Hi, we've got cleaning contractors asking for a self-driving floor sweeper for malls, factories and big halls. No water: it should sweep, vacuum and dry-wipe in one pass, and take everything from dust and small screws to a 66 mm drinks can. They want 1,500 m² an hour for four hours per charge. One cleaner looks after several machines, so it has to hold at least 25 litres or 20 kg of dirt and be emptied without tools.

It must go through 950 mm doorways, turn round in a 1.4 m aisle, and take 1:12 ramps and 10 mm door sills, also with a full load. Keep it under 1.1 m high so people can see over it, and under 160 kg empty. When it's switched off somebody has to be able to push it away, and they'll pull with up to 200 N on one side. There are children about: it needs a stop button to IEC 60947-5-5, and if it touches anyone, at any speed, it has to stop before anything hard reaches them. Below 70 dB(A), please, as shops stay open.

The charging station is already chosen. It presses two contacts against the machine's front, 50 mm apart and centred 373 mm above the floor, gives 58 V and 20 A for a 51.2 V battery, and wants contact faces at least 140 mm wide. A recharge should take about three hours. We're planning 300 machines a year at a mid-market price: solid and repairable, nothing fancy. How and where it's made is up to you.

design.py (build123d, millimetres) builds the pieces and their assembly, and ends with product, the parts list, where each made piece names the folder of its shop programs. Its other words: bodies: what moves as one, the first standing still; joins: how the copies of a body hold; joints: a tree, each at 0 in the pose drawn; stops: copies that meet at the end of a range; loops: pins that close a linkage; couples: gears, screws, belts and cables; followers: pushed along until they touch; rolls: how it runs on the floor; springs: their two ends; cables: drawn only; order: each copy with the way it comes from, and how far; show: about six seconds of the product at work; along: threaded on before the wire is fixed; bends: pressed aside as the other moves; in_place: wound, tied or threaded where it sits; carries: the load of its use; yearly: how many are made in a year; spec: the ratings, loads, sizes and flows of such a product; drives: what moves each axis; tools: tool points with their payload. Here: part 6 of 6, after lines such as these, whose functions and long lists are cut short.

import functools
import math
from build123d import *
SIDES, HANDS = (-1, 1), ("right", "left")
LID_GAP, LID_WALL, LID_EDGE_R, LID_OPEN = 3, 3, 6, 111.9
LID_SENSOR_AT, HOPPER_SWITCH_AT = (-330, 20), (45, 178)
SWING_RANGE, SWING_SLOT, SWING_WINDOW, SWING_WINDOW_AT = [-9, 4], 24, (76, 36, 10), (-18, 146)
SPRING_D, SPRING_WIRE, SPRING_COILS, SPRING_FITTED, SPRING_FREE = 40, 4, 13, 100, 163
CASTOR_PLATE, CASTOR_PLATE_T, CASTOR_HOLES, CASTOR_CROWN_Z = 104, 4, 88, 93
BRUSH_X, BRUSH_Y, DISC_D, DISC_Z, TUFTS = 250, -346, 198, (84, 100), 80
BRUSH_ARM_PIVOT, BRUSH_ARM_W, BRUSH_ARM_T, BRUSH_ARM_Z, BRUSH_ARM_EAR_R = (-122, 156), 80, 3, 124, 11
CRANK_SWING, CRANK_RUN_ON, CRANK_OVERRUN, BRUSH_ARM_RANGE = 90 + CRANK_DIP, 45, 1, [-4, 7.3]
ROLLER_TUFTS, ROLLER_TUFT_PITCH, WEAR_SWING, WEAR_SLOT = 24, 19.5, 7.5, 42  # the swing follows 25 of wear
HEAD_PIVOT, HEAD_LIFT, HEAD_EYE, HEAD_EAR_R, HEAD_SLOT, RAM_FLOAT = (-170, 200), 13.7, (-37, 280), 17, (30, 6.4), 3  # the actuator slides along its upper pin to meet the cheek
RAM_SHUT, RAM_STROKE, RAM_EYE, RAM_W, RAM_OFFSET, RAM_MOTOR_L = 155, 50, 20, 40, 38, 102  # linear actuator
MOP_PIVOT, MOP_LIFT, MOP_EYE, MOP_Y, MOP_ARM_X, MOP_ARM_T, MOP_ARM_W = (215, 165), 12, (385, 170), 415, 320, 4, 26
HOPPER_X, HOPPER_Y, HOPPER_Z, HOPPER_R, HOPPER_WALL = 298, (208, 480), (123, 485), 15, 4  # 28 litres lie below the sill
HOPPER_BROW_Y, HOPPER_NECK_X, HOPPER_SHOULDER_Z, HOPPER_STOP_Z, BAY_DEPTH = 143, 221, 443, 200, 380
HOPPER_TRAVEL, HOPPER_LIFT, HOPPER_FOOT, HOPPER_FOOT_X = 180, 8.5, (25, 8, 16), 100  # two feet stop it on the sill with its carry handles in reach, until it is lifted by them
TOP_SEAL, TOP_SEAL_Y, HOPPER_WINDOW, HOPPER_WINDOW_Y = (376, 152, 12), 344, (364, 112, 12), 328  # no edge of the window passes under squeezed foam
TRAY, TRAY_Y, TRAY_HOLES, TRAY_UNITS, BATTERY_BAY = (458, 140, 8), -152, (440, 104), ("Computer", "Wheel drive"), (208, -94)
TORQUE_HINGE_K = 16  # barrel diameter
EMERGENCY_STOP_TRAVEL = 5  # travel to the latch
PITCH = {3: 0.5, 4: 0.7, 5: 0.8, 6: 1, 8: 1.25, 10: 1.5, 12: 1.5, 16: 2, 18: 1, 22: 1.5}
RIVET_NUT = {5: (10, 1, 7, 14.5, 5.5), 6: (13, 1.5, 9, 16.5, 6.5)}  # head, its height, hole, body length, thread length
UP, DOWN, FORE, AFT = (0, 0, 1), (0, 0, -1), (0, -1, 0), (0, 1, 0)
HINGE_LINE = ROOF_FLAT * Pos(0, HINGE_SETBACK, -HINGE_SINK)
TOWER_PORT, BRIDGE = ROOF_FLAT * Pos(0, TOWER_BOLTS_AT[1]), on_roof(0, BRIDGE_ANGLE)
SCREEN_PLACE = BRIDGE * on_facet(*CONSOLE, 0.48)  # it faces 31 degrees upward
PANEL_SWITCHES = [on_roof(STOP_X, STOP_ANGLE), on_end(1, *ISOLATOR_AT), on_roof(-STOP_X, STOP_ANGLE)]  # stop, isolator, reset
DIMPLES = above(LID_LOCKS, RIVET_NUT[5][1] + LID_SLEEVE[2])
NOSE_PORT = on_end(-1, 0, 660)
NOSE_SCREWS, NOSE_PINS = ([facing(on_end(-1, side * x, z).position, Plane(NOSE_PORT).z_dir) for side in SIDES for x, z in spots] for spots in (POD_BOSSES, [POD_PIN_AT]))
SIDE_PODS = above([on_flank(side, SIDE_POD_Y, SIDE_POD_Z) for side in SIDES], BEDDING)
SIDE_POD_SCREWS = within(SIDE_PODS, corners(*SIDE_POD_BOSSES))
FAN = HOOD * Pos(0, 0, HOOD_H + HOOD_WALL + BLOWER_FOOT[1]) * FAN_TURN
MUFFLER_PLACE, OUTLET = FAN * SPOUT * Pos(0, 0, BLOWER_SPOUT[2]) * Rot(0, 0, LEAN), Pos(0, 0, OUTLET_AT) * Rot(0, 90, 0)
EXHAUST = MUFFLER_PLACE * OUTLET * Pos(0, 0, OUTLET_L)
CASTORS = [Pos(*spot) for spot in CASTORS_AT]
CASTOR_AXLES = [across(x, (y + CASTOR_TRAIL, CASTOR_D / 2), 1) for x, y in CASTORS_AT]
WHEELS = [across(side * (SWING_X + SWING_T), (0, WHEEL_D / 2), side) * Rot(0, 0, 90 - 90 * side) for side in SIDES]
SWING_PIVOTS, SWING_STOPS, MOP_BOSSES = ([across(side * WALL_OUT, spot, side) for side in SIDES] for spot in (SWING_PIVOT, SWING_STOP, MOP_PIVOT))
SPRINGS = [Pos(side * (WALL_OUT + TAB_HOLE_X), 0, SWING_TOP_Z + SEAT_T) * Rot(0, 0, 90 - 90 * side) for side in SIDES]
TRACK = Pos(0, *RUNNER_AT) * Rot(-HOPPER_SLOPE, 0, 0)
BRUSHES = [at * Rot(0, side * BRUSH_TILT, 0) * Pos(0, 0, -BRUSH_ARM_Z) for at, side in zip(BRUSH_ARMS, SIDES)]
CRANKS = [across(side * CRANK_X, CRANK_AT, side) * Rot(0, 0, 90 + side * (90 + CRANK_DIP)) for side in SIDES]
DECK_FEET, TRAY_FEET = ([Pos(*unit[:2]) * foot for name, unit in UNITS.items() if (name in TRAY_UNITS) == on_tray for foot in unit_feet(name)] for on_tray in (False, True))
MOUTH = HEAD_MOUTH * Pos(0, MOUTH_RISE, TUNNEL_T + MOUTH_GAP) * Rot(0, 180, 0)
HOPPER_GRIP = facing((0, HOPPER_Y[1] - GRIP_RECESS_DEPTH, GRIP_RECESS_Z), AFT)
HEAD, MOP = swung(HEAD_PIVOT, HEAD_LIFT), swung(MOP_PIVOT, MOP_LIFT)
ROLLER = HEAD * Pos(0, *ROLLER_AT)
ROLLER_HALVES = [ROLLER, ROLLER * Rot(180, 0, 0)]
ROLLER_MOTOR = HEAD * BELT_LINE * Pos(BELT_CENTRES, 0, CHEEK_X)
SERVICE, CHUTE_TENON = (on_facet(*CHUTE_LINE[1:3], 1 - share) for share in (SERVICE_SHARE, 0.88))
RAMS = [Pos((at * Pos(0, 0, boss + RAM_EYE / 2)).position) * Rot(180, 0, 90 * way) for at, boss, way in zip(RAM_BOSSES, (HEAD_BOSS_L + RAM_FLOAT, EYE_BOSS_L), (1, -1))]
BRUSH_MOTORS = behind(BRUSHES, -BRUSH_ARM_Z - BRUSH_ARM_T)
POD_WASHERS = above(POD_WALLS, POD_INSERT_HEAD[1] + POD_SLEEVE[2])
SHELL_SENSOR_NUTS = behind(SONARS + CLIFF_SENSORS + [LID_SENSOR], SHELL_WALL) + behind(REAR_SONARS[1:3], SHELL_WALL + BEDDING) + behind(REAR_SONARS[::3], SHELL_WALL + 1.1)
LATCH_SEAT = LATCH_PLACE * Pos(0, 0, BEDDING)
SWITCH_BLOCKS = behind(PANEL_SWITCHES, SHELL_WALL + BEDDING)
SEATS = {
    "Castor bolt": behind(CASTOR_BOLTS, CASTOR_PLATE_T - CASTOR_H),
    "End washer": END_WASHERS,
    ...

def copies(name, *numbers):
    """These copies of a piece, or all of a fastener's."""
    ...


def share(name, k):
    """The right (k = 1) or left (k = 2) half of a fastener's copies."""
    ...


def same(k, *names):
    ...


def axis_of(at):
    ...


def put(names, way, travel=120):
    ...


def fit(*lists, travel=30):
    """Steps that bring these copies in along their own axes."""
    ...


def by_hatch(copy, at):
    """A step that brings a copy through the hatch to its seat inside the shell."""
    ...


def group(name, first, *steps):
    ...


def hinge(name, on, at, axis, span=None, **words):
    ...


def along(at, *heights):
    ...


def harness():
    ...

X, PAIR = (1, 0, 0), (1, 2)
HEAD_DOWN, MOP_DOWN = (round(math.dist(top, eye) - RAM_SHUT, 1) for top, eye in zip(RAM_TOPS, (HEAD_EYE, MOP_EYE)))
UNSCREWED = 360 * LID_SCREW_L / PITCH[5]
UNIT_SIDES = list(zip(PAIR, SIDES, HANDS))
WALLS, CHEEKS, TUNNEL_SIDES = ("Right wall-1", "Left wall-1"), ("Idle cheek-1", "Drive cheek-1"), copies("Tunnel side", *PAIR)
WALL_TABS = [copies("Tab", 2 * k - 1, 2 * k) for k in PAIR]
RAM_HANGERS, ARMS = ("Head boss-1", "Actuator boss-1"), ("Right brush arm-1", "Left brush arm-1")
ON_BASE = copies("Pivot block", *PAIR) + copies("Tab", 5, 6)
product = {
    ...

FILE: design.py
    "joints": [
        *[joint for k, (at, axle) in enumerate(zip(CASTORS, CASTOR_AXLES), 1) for joint in (
            hinge(f"castor {k}", "frame", at * Pos(0, 0, CASTOR_CROWN_Z), UP), hinge(f"castor wheel {k}", f"castor {k}", axle, X))],
        *[joint for k, side, hand in UNIT_SIDES for joint in (
            hinge(f"{hand} swing arm", "frame", SWING_PIVOTS[k - 1], X, SWING_RANGE),  # it droops into dips in the floor
            hinge(f"{hand} wheel", f"{hand} swing arm", WHEELS[k - 1], X),
            hinge(f"{hand} brush arm", "frame", Pos(side * BRUSH_X, *BRUSH_ARM_PIVOT), (-1, 0, 0), BRUSH_ARM_RANGE),
            hinge(f"{hand} brush", f"{hand} brush arm", BRUSH_MOTORS[k - 1], Plane(BRUSH_MOTORS[k - 1]).z_dir * side),
            hinge(f"{hand} brush lift", "frame", CRANKS[k - 1], (-1, 0, 0), [-CRANK_RUN_ON, CRANK_SWING]))],  # below 0 the brush rests on the floor, and follows its wear
        hinge("head", "frame", Pos(0, *HEAD_PIVOT), X),
        hinge("tunnel", "head", Pos(0, *HEAD_PIVOT), X, [0, WEAR_SWING]),  # above 0 it stands on its wheels, and the roller follows its wear
        hinge("roller", "head", ROLLER, (-1, 0, 0)),
        hinge("roller motor", "head", ROLLER_MOTOR, (-1, 0, 0)),
        *[hinge(f"{hand} gauge wheel", "tunnel", at, X) for hand, at in zip(HANDS, SEATS["Gauge wheel"])],
        hinge("mop", "frame", Pos(0, *MOP_PIVOT), X),
        *[hinge(f"{name} actuator", "frame", at, X) for name, at in zip(("head", "mop"), RAMS)],
        {**hinge("head lift", "head actuator", RAMS[0], DOWN, [0, RAM_STROKE]), "type": "slide"},  # a new roller sweeps at HEAD_DOWN, a worn one at the stroke's end
        {**hinge("mop lift", "mop actuator", RAMS[1], DOWN, [0, MOP_DOWN]), "type": "slide"},  # the rod runs on to 50, idle in the arm's slot
        hinge("impeller", "frame", FAN, UP),
        *[{**hinge(f"{hand} lid screw", "frame", at, axis_of(at), [0, UNSCREWED], pitch=PITCH[5], comes_out=True), "type": "screw"} for hand, at in zip(HANDS, DIMPLES)],
        hinge("lid", "frame", HINGE_LINE * Pos(0, 0, RIVET_NUT[6][1] + TORQUE_HINGE_K / 2), (-1, 0, 0), [0, LID_OPEN], holds_by=["Left hinge pin-1", "Left hinge moving leaf-1"],
              after={f"{hand} lid screw": UNSCREWED for hand in HANDS}),
        hinge("latch", "frame", LATCH_SEAT, axis_of(LATCH_SEAT), holds_by=["Wave washer-1", "Hopper latch-1"]),
        {**hinge("stop button", "frame", PANEL_SWITCHES[0], axis_of(SWITCH_BLOCKS[0]), [0, EMERGENCY_STOP_TRAVEL]), "type": "slide"},
        {**hinge("hopper", "frame", HOPPER_GRIP, Plane(TRACK).y_dir, [0, HOPPER_TRAVEL], lifts_off=True, after={"latch": 90}), "type": "slide"}],  # its weight keeps it on the runners, and its feet behind the sill
    "stops": [
        *[{"joint": f"{hand} swing arm", "at": end, "between": [f"Swing arm-{k}", f"Pivot post-{k + 2}"]} for k, _, hand in UNIT_SIDES for end in SWING_RANGE],
        {"joint": "lid", "at": 0, "between": ["Lid-1", "Lid seal-1"]},
        {"joint": "lid", "at": LID_OPEN, "between": ["Lid-1", "Tower-1"]},
        {"joint": "hopper", "at": 0, "between": ["Hopper-1", "Tab-7"]},
        {"joint": "hopper", "at": HOPPER_TRAVEL, "between": ["Hopper foot-1", "Base plate-1"]}],
    "loops": [{"between": [f"{name} lift", name], "at": (at * Pos(0, 0, RAM_SHUT)).position, "axis": X} for name, at in zip(("head", "mop"), RAMS)],
    "followers": [
        *[{"joint": f"{hand} brush arm", "between": [ARMS[k - 1], f"Crank pin-{k}"], "toward": -1} for k, _, hand in UNIT_SIDES],
        {"joint": "tunnel", "between": ["Tunnel side-1", "Bearing housing-1"], "toward": -1}],
    "bends": [["Mouth seal-1", "Chute-1"], ["Mouth seal-1", "Tunnel-1"]],  # the lip is drawn unbent
    "couples": [{"follows": "roller motor", "drive": "roller", "between": ["Motor pulley-1", "Roller pulley-1"], "belt": "Belt-1"}],
    "springs": [{"copy": f"Wheel spring-{k}", "from": [f"{hand} swing arm", SPRINGS[k - 1].position], "to": ["frame", *along(SPRINGS[k - 1], SPRING_FITTED)]} for k, _, hand in UNIT_SIDES],
    "rolls": {"along": FORE, "wheels": [[f"{hand} wheel", f"Tyre-{k}"] for k, _, hand in UNIT_SIDES] + [[f"castor wheel {k}", f"Castor wheel-{k}"] for k in (1, 2, 3)]},
    "drives": [
        *[drive for k, _, hand in UNIT_SIDES for drive in (
            {"joint": f"{hand} wheel", "by": same(k, "Hub stator", "Hub rotor"), "rated": 15, "peak": 23, "speed": 344, "brake": True},
            {"joint": f"{hand} brush", "by": same(k, "Brush motor", "Brush motor shaft"), "rated": 3, "peak": 4.5, "speed": 720},
            {"joint": f"{hand} brush lift", "by": same(k, "Lift gearbox", "Lift motor shaft"), "rated": 2.4, "peak": 2.4, "speed": 48, "brake": True})],  # at its bridge's 0.4 A; the worm locks itself
        {"joint": "roller", "by": ["Roller motor-1", "Roller motor shaft-1"], "rated": 2.9, "peak": 6, "speed": 4800},
        *[{"joint": f"{name} lift", "by": same(k, "Actuator", "Actuator rod"), "rated": 750, "peak": 750, "speed": 10, "brake": True} for k, name in zip(PAIR, ("head", "mop"))],  # the screw locks itself
        {"joint": "impeller", "by": ["Blower-1", "Impeller-1"], "rated": 0.12, "peak": 0.2, "speed": 84000}],
    "tools": [{"on": "Hopper-1", "at": [0, sum(HOPPER_Y) / 2, HOPPER_STOP_Z], "payload_kg": 20}],
    "carries": [{"on": ["Hopper-1"], "newtons": 200}],
    # 51.2 V, 35 A peak: battery > isolator > power board (orange twin leads). Unswitched, fuse 5 A: logic converter.
    #   Through two contactors in series: wheel drive, fuse 20 A; roller motor, 10 A; blower, 7.5 A; converter, 10 A (red).
    #   The second closes 0.5 s after the first, once its 47 ohm resistor has charged the drives' capacitors with 1.2 A at most.
    # 24 V, 4 A, always on: logic converter > safety relay and computer, which passes it on to lidar, scanner and touchscreen, feeds four cameras by USB (blue),
    #   and, in the RS485 lead, the motion board's controller with eight ultrasonic heads, two cliff sensors, the lid's sensor (grey) and the sounder (red and black).
    # 24 V, 15 A: converter > motion board, fuse 10 A, whose four bridges drive two lift motors (0.4 A) and two actuators (1.5 A), and whose
    #   three switches drive two brush motors (2.5 A, fuses 5 A) and the shaker (black). The controller reads each brush's current at a 50 milliohm
    #   shunt and holds it to 3.75 A by PWM; after 1 s at that limit it switches off, lifts the brush, tries again and reports.
    # The head's actuator lets the running roller down until the current of the roller's driver shows the tufts on the floor, and keeps it there as they wear.
    # Each hub motor has one hybrid lead for phases, encoder and brake to the wheel drive (black).
    # CAN runs from the computer to wheel drive, safety relay and battery, RS485 to motion board, blower and roller motor (grey).
    #   On the motion board the bus comes in by a 4-pin JST XH and leaves by a 3-pin JST XA; the sensors have 3-pin XH, all with one pin-out.
    # The safety relay switches only coils and signals, and reads both contactors' mirror contacts before each start (yellow).
    #   Stop button or hopper switch: torque off, brakes on and both contactors open, until the reset button is pressed.
    #   Bumper, or the tail's three edges in series (the last ends in an 8k2 plug): the wheel drive stops, and may then only creep away until the edge is free.
    #   Lidar, cameras and ultrasonic heads slow the robot to 0.2 m/s near anything; from that it stops in 23 mm. In reverse, and in turns near anything,
    #   the tail moves at 0.08 m/s and stops in 6.5 mm, within its edges' 7, the sounder beeps and flashes, and a cliff sensor that loses the floor stops it.
    #   Downhill, which the computer's IMU feels, the robot keeps to 0.4 m/s.
    # Charging, 58 V 20 A: the two strips go to the battery's switched charge port.
    "cables": harness(),  # each lead ends in a keyed plug or a lug, which isn't drawn
    "order": [
        {"put": ["Base plate-1"]},
        put(copies("Castor pad", 1, 2, 3), DOWN),
        put(ON_BASE + ["Bulkhead-1"], UP),
        put(copies("Nose rib", *PAIR), UP),
        *[step for k, side, hand in UNIT_SIDES for step in (
            group(f"{hand} wall", WALLS[k - 1], *fit(share("Wall nut", k)), put([*WALL_TABS[k - 1], f"Pivot post-{k + 2}", f"Mop boss-{k}"], (side, 0, 0)),
                  put([*same(k, "Pivot post", "Swing boss", "Hopper runner"), f"Tab-{k + 6}"], (-side, 0, 0)), put(RAM_HANGERS[k - 1], X)),
            put(f"@{hand} wall", UP))],
        *[put(same(k, "Castor plate", "Castor fork", "Castor wheel"), DOWN) for k in (1, 2, 3)],
        *fit(copies("Castor bolt")),
        group("tunnel", "Tunnel-1", *fit(share("Skirt nut", 1))),
        group("chute", "Chute-1", *fit(share("Skirt nut", 2), copies("Hatch nut"))),
        group("shroud", "Tunnel side-1", put("@tunnel", X), put("Tunnel side-2", X), put("@chute", axis_of(HEAD * SERVICE)),
              *fit(*map(copies, ("Front flap", "Long skirt", "Side skirt", "Long clamp", "Side clamp", "Skirt screw"))),
              *fit(*map(copies, ("Gauge spacer", "Gauge wheel", "Gauge axle", "Gauge nut")), travel=50)),
        group("cheeks", "Idle cheek-1", put("Torsion tube-1", X), put("Drive cheek-1", X)),
        group("head", "@shroud", put("@cheeks", axis_of(HEAD), 400), put(copies("Tunnel shim"), FORE, 40), *fit(copies("Head bush")),
              put("Tapped roller half-1", axis_of(ROLLER_HALVES[1]), 250), put("Roller shaft-1", X, 600),
              put("Plain roller half-1", axis_of(ROLLER_HALVES[1]), 250), *fit(copies("Roller screw"), travel=150),
              *[step for k, side, hand in UNIT_SIDES for step in (
                  group(f"{hand} bearing", f"Bearing housing-{k}", *[put("Bearing spring-1", X)] * (side < 0), put(same(k, "Bearing outer ring", "Bearing inner ring"), (-side, 0, 0))),
                  put(f"@{hand} bearing", (side, 0, 0)))],
              {"put": ["Roller motor-1", "Roller motor shaft-1"], "path": [[-50, 0, 0], [0, 0, 150]]},
              put("Belt guard-1", X, 60), *fit(*map(copies, ("Housing screw", "Motor screw", "Guard screw"))),
              put("Key-1", axis_of(ROLLER), 300), put(["Motor pulley-1", "Roller pulley-1"], X),
              *fit(["Small set screw-3", "Pulley set screw-1"], travel=40),
              {"put": ["Belt-1"], "in_place": "wound"},  # slipped over the pulleys, then tensioned by sliding the motor
              *fit(copies("Roller hatch"), copies("Hatch knob"))),
        put("@head", UP, 520),
        put(same(1, "Pivot shim", "Head shim"), UP, 40),
        *fit(copies("Head pivot screw"), travel=50),
        {"put": same(1, "Actuator", "Actuator rod"), "path": [[0, -70, 0], [0, 0, 250]]},
        *fit(same(1, "Long actuator pin", "Head pin", "Head washer", "Head nut"), travel=60),
        group("mop", "Mop holder-1", put(copies("Mop arm", *PAIR), UP), put("Pivot bush-5", X), put("Pivot bush-6", (-1, 0, 0)),
              put(same(2, "Actuator", "Actuator rod"), X), *fit(same(1, "Mop pin", "Mop washer", "Mop nut"), travel=50)),
        put("@mop", AFT, 320),
        put(copies("Pivot shim", 2, 3), UP, 40),
        *fit(copies("Long pivot screw"), ["Actuator pin-1"], travel=50),
        put("Sill rail-1", AFT),
        *fit(copies("Sill screw"), travel=15),
        put("Sill edge-1", AFT),
        *[step for k, side, hand in UNIT_SIDES for step in (
            group(f"{hand} brush arm", ARMS[k - 1], put(f"Pivot bush-{2 * k - 1}", X, 20), put(f"Pivot bush-{2 * k}", (-1, 0, 0), 20),
                  put(same(k, "Brush motor", "Brush motor shaft"), axis_of(BRUSHES[k - 1])), *fit(share("Gearmotor screw", k)),
                  put(f"Brush hub-{k}", axis_of(BRUSH_MOTORS[k - 1])), *fit([f"Hub set screw-{k}"])),
            put(f"@{hand} brush arm", FORE, 420),
            *fit(copies("Pivot screw", 2 * k - 1, 2 * k), travel=40),
            group(f"{hand} crank", f"Lift crank-{k}", *fit([f"Crank pin-{k}"])),
            group(f"{hand} lift", f"Lift plate-{k}", put(same(k, "Lift gearbox", "Lift motor", "Lift motor tags", "Lift motor shaft"), (side, 0, 0)), *fit(share("Lift motor screw", k)),
                  put(f"@{hand} crank", (-side, 0, 0)), *fit([f"Small set screw-{k}"])),
            put(f"@{hand} lift", (side, 0, 0)),
            *fit(share("Lift plate screw", k)),
            group(f"{hand} wheel", f"Swing arm-{k}", put(f"Swing sleeve-{k}", (-side, 0, 0)), put(f"Spring plate-{k}", UP),
                  put(f"Swing bush-{2 * k - 1}", (-side, 0, 0)), put(f"Swing bush-{2 * k}", (side, 0, 0)), put(f"Spring seat-{k}", UP),
                  *fit([f"Hub lead clip-{k + 2}", f"Clip screw-{k + 6}"]), put(same(k, "Hub stator", "Hub rotor", "Tyre"), (side, 0, 0)), *fit([f"Axle nut-{k}"])),
            put(f"@{hand} wheel", (side, 0, 0)),
            *fit(same(k, "End washer", "Swing screw"), travel=60),
            put(f"Wheel spring-{k}", UP),  # at its free length, with the arm hanging on its stop
            group(f"{hand} spring bridge", f"Spring bridge-{k}", put(f"Spring seat-{k + 2}", DOWN)),
            put(f"@{hand} spring bridge", UP),
            *fit(share("Spring bolt", k), travel=100))],
        *fit(share("Hub lead clip", 1), share("Lead clip", 1), copies("Clip screw", 1, 2, 3, 4), travel=130),
        *fit(share("Lead clip", 2), copies("Clip screw", 5, 6)),
        group("deck", "Upper deck-1", *fit(copies("Deck nut")), put(copies("Grommet", 1, 2, 3, 4), UP),
              *fit(["Hopper switch-1", "Sensor nut-1"], copies("Board post")), put(same(1, "Converter", "Logic converter", "Contactor", "Second contactor", "Safety relay", "Motion board", "Power board"), UP),
              *fit(copies("Unit screw")[:len(DECK_FEET)], copies("Board screw")), put("Power cover-1", UP), *fit(copies("Cover screw"))),
        put("@deck", UP),
        *fit(copies("Deck screw")),
        group("shaker", "Shaker frame-1", put("Shaker-1", UP), *fit(copies("Shaker screw"))),
        group("hood", "Filter hood-1", put("Filter seal-2", DOWN), put("Blower pad-1", UP), put(["Blower-1", "Impeller-1"], UP),
              *fit(copies("Large washer", 1, 2, 3), copies("Hood screw"), same(1, "Cable gland", "Gland nut")), put("@shaker", DOWN),
              put("Muffler-1", axis_of(MUFFLER_PLACE)), put("Exhaust seal-1", axis_of(EXHAUST))),
        put("@hood", UP),
        *fit(copies("Flange washer"), copies("Flange screw")),
        put(copies("Lidar post", 1, 2, 3, 4), UP),
        *fit(share("Post screw", 1)),
        group("lidar", "Lidar deck-1", put("Lidar-1", UP), *fit(copies("Lidar screw"))),
        put("@lidar", UP, 400),
        *fit(share("Post screw", 2)),
        group("fascia", "Fascia-1", *fit(copies("Fascia rivet nut")), put("Bumper rail-1", FORE, 220), *fit(copies("Rail screw")), put("Bumper-1", FORE, 220)),
        put("@fascia", FORE, 220),
        *fit(copies("Body screw", 1, 2, 3, 4)),
        group("nose", "Nose pod-1", *fit(copies("Pod insert")[:4]), *[step for k in (2, 1) for step in (
            put(f"Depth camera-{k}", AFT), *fit(copies("Camera screw", 2 * k - 1, 2 * k)))]),
        *[group(f"{hand} pod", f"Side pod-{k}", *fit(copies("Pod insert")[4 * k:4 * k + 4]), put(f"Depth camera-{k + 2}", axis_of(SEATS["Camera screw"][2 * k + 3])),
                *fit(copies("Camera screw", 2 * k + 3, 2 * k + 4))) for k, _, hand in UNIT_SIDES],
        group("bridge", "Handle bridge-1", *fit(copies("Roof rivet nut", 1, 2, 3, 4), copies("Screen rivet nut")), put("Touchscreen-1", axis_of(SCREEN_PLACE)), *fit(copies("Screen screw"))),
        group("tower", "Tower-1", *fit(copies("Roof rivet nut", 5, 6), copies("Scanner insert")), put("Scanner-1", UP), *fit(copies("Scanner screw"))),
        *[group(f"pod screw {k}", f"Pod screw-{k}", *[put(copy, axis_of(at), 30) for copy in same(k, "Pod washer", "Pod sleeve", "Pod cushion")])
          for k, at in enumerate(NOSE_SCREWS + SIDE_POD_SCREWS, 1)],

        group("shell", "Main shell-1", *fit(copies("Shell rivet nut"), copies("Roof sleeve"), copies("Cable gland", 2, 3), copies("Gland nut", 2, 3), copies("Roof seal"), copies("Cowl spacer")),
              put("Cowl plate-1", DOWN, 700), *fit(copies("Cowl rivet nut")), put("Lid seal-1", UP),
              *[step for k, side, _ in UNIT_SIDES for step in (put(f"Tail rail-{k}", (side, 1, 0)), *fit(share("Tail screw", k)), put(f"Tail edge-{k}", (side, 1, 0)))],
              put("@nose", axis_of(NOSE_PORT)), *[put(f"@{hand} pod", axis_of(at)) for hand, at in zip(HANDS, SIDE_PODS)], put("@bridge", axis_of(BRIDGE)), put("@tower", axis_of(TOWER_PORT), 200),
              put(copies("Handle post", *PAIR), axis_of(BRIDGE), 200), *fit(copies("End washer", 3, 4), copies("Bridge screw")), put(["Right stay-1", "Left stay-1"], DOWN, 700),
              *fit(copies("Roof washer"), copies("Roof bolt"), copies("Cowl bolt"), copies("Ultrasonic head"), copies("Cliff sensor"), ["Interlock sensor-1"]), *fit(["Sounder-1"], travel=60),
              *[by_hatch(f"@pod screw {k}", at) for k, at in enumerate(POD_WASHERS, 1)],
              *map(by_hatch, ["Sounder nut-1"] + copies("Sensor nut")[2:], SEATS["Sounder nut"] + SHELL_SENSOR_NUTS),
              put("Contact carrier-1", FORE),
              *[step for k in PAIR for step in (group(f"strip {k}", f"Charging strip-{k}", *fit(share("Strip stud", k))), put(f"@strip {k}", FORE))],
              *fit(copies("Brass washer"), share("Strip nut", 1)), *fit(*map(copies, ("Ring lug", "Strip washer", "Spring washer")), share("Strip nut", 2)),
              put(["Stop collar-1", "Stop button-1"], axis_of(PANEL_SWITCHES[0])), put("Isolator knob-1", axis_of(PANEL_SWITCHES[1])), put("Reset button-1", axis_of(PANEL_SWITCHES[2])),
              *[by_hatch(copy, SWITCH_BLOCKS[k]) for copy, k in (("Stop nut-1", 0), ("Stop contacts-1", 0), ("Isolator switch-1", 1), ("Reset contacts-1", 2))]),
        put("@shell", UP, 640),
        *fit(copies("Body screw", 5, 6, 7, 8, 9, 10), copies("Stay washer"), copies("Stay screw"), copies("Side door"), copies("Door screw")),
        group("retainer", "Filter retainer-1", put("Top seal-1", DOWN), put("Filter seal-1", UP)),
        *[{"put": [name], "path": [[0, 0, -100], [0, BAY_DEPTH, 0]]} for name in ("Filter-1", "@retainer")],
        *fit(copies("Star knob"), travel=45),
        group("hopper", "Hopper-1", put("Hopper handle-1", AFT), *fit(copies("Hopper tag")),
              *[{"put": names, "path": [[0, -120, 0], [0, 0, 250]]} for names in (copies("Large washer", 4, 5), copies("Handle screw"))],  # through the filter window
              {"put": ["Sensor nut-2"], "path": [[0, 0, -40], [0, HOPPER_WINDOW_Y - HOPPER_SWITCH_AT[1], 0], [0, 0, 100]]},
              *fit(*map(copies, ("Hopper rivet nut", "Carry handle", "Carry screw", "Hopper foot"))), put("Mouth seal-1", axis_of(MOUTH))),
        {"put": ["@hopper"], "path": [Plane(TRACK).y_dir * (HOPPER_TRAVEL - 1), Plane(TRACK).z_dir * HOPPER_LIFT, Plane(TRACK).y_dir * (BAY_DEPTH - HOPPER_TRAVEL)]},
        *fit(same(1, "Hopper latch", "Wave washer", "Latch screw")),
        put("Battery-1", UP, 700),
        put(copies("Strap pad", *PAIR), UP, 450),  # adhesive side up, so that they stay with the strap
        put("Battery strap-1", UP, 700),
        *fit(copies("Strap screw")),
        group("tray", "Control tray-1", put(same(1, *TRAY_UNITS), UP), *fit(copies("Unit screw")[len(DECK_FEET):])),
        put("@tray", UP, 400),
        *fit(copies("Tray screw")),
        group("lid", "Lid-1", *fit(copies("Lid rivet nut"), copies("Lid sleeve"))),
        put("@lid", UP, 300),
        *[put([f"{hand.title()} hinge {part}-1" for part in ("fixed leaf", "moving leaf", "pin")], UP) for hand in HANDS],
        *fit(copies("Hinge screw")),
        *fit(copies("Lid screw"), travel=45),
        *[put(same(k, "Brush disc", "Bristles"), axis_of(at)) for k, at in zip(PAIR, BRUSH_MOTORS)],
        *fit(copies("Brush screw")),
        put("Mop pad-1", DOWN)],
    "show": [
        {"move": {"head lift": HEAD_DOWN, "mop lift": MOP_DOWN, "left brush": 360, "right brush": 360, "roller": 720, "impeller": 1440}, "seconds": 1.5},
        {"move": {"roll": 900, "left brush": 1800, "right brush": 1800, "roller": 4320, "impeller": 7200, "left gauge wheel": 1375, "right gauge wheel": 1375}, "seconds": 2.5, "steady": True},
        {"move": {"head lift": 0, "mop lift": 0, "left brush lift": CRANK_SWING, "right brush lift": CRANK_SWING, "latch": 90}, "seconds": 1.2},
        {"move": {"hopper": HOPPER_TRAVEL}, "seconds": 1.3}],
    "spec": {"size": [850, 1025, 975], "grams": 130000, "volts": 51.2, "watts": 550, "run_hours": 4}}
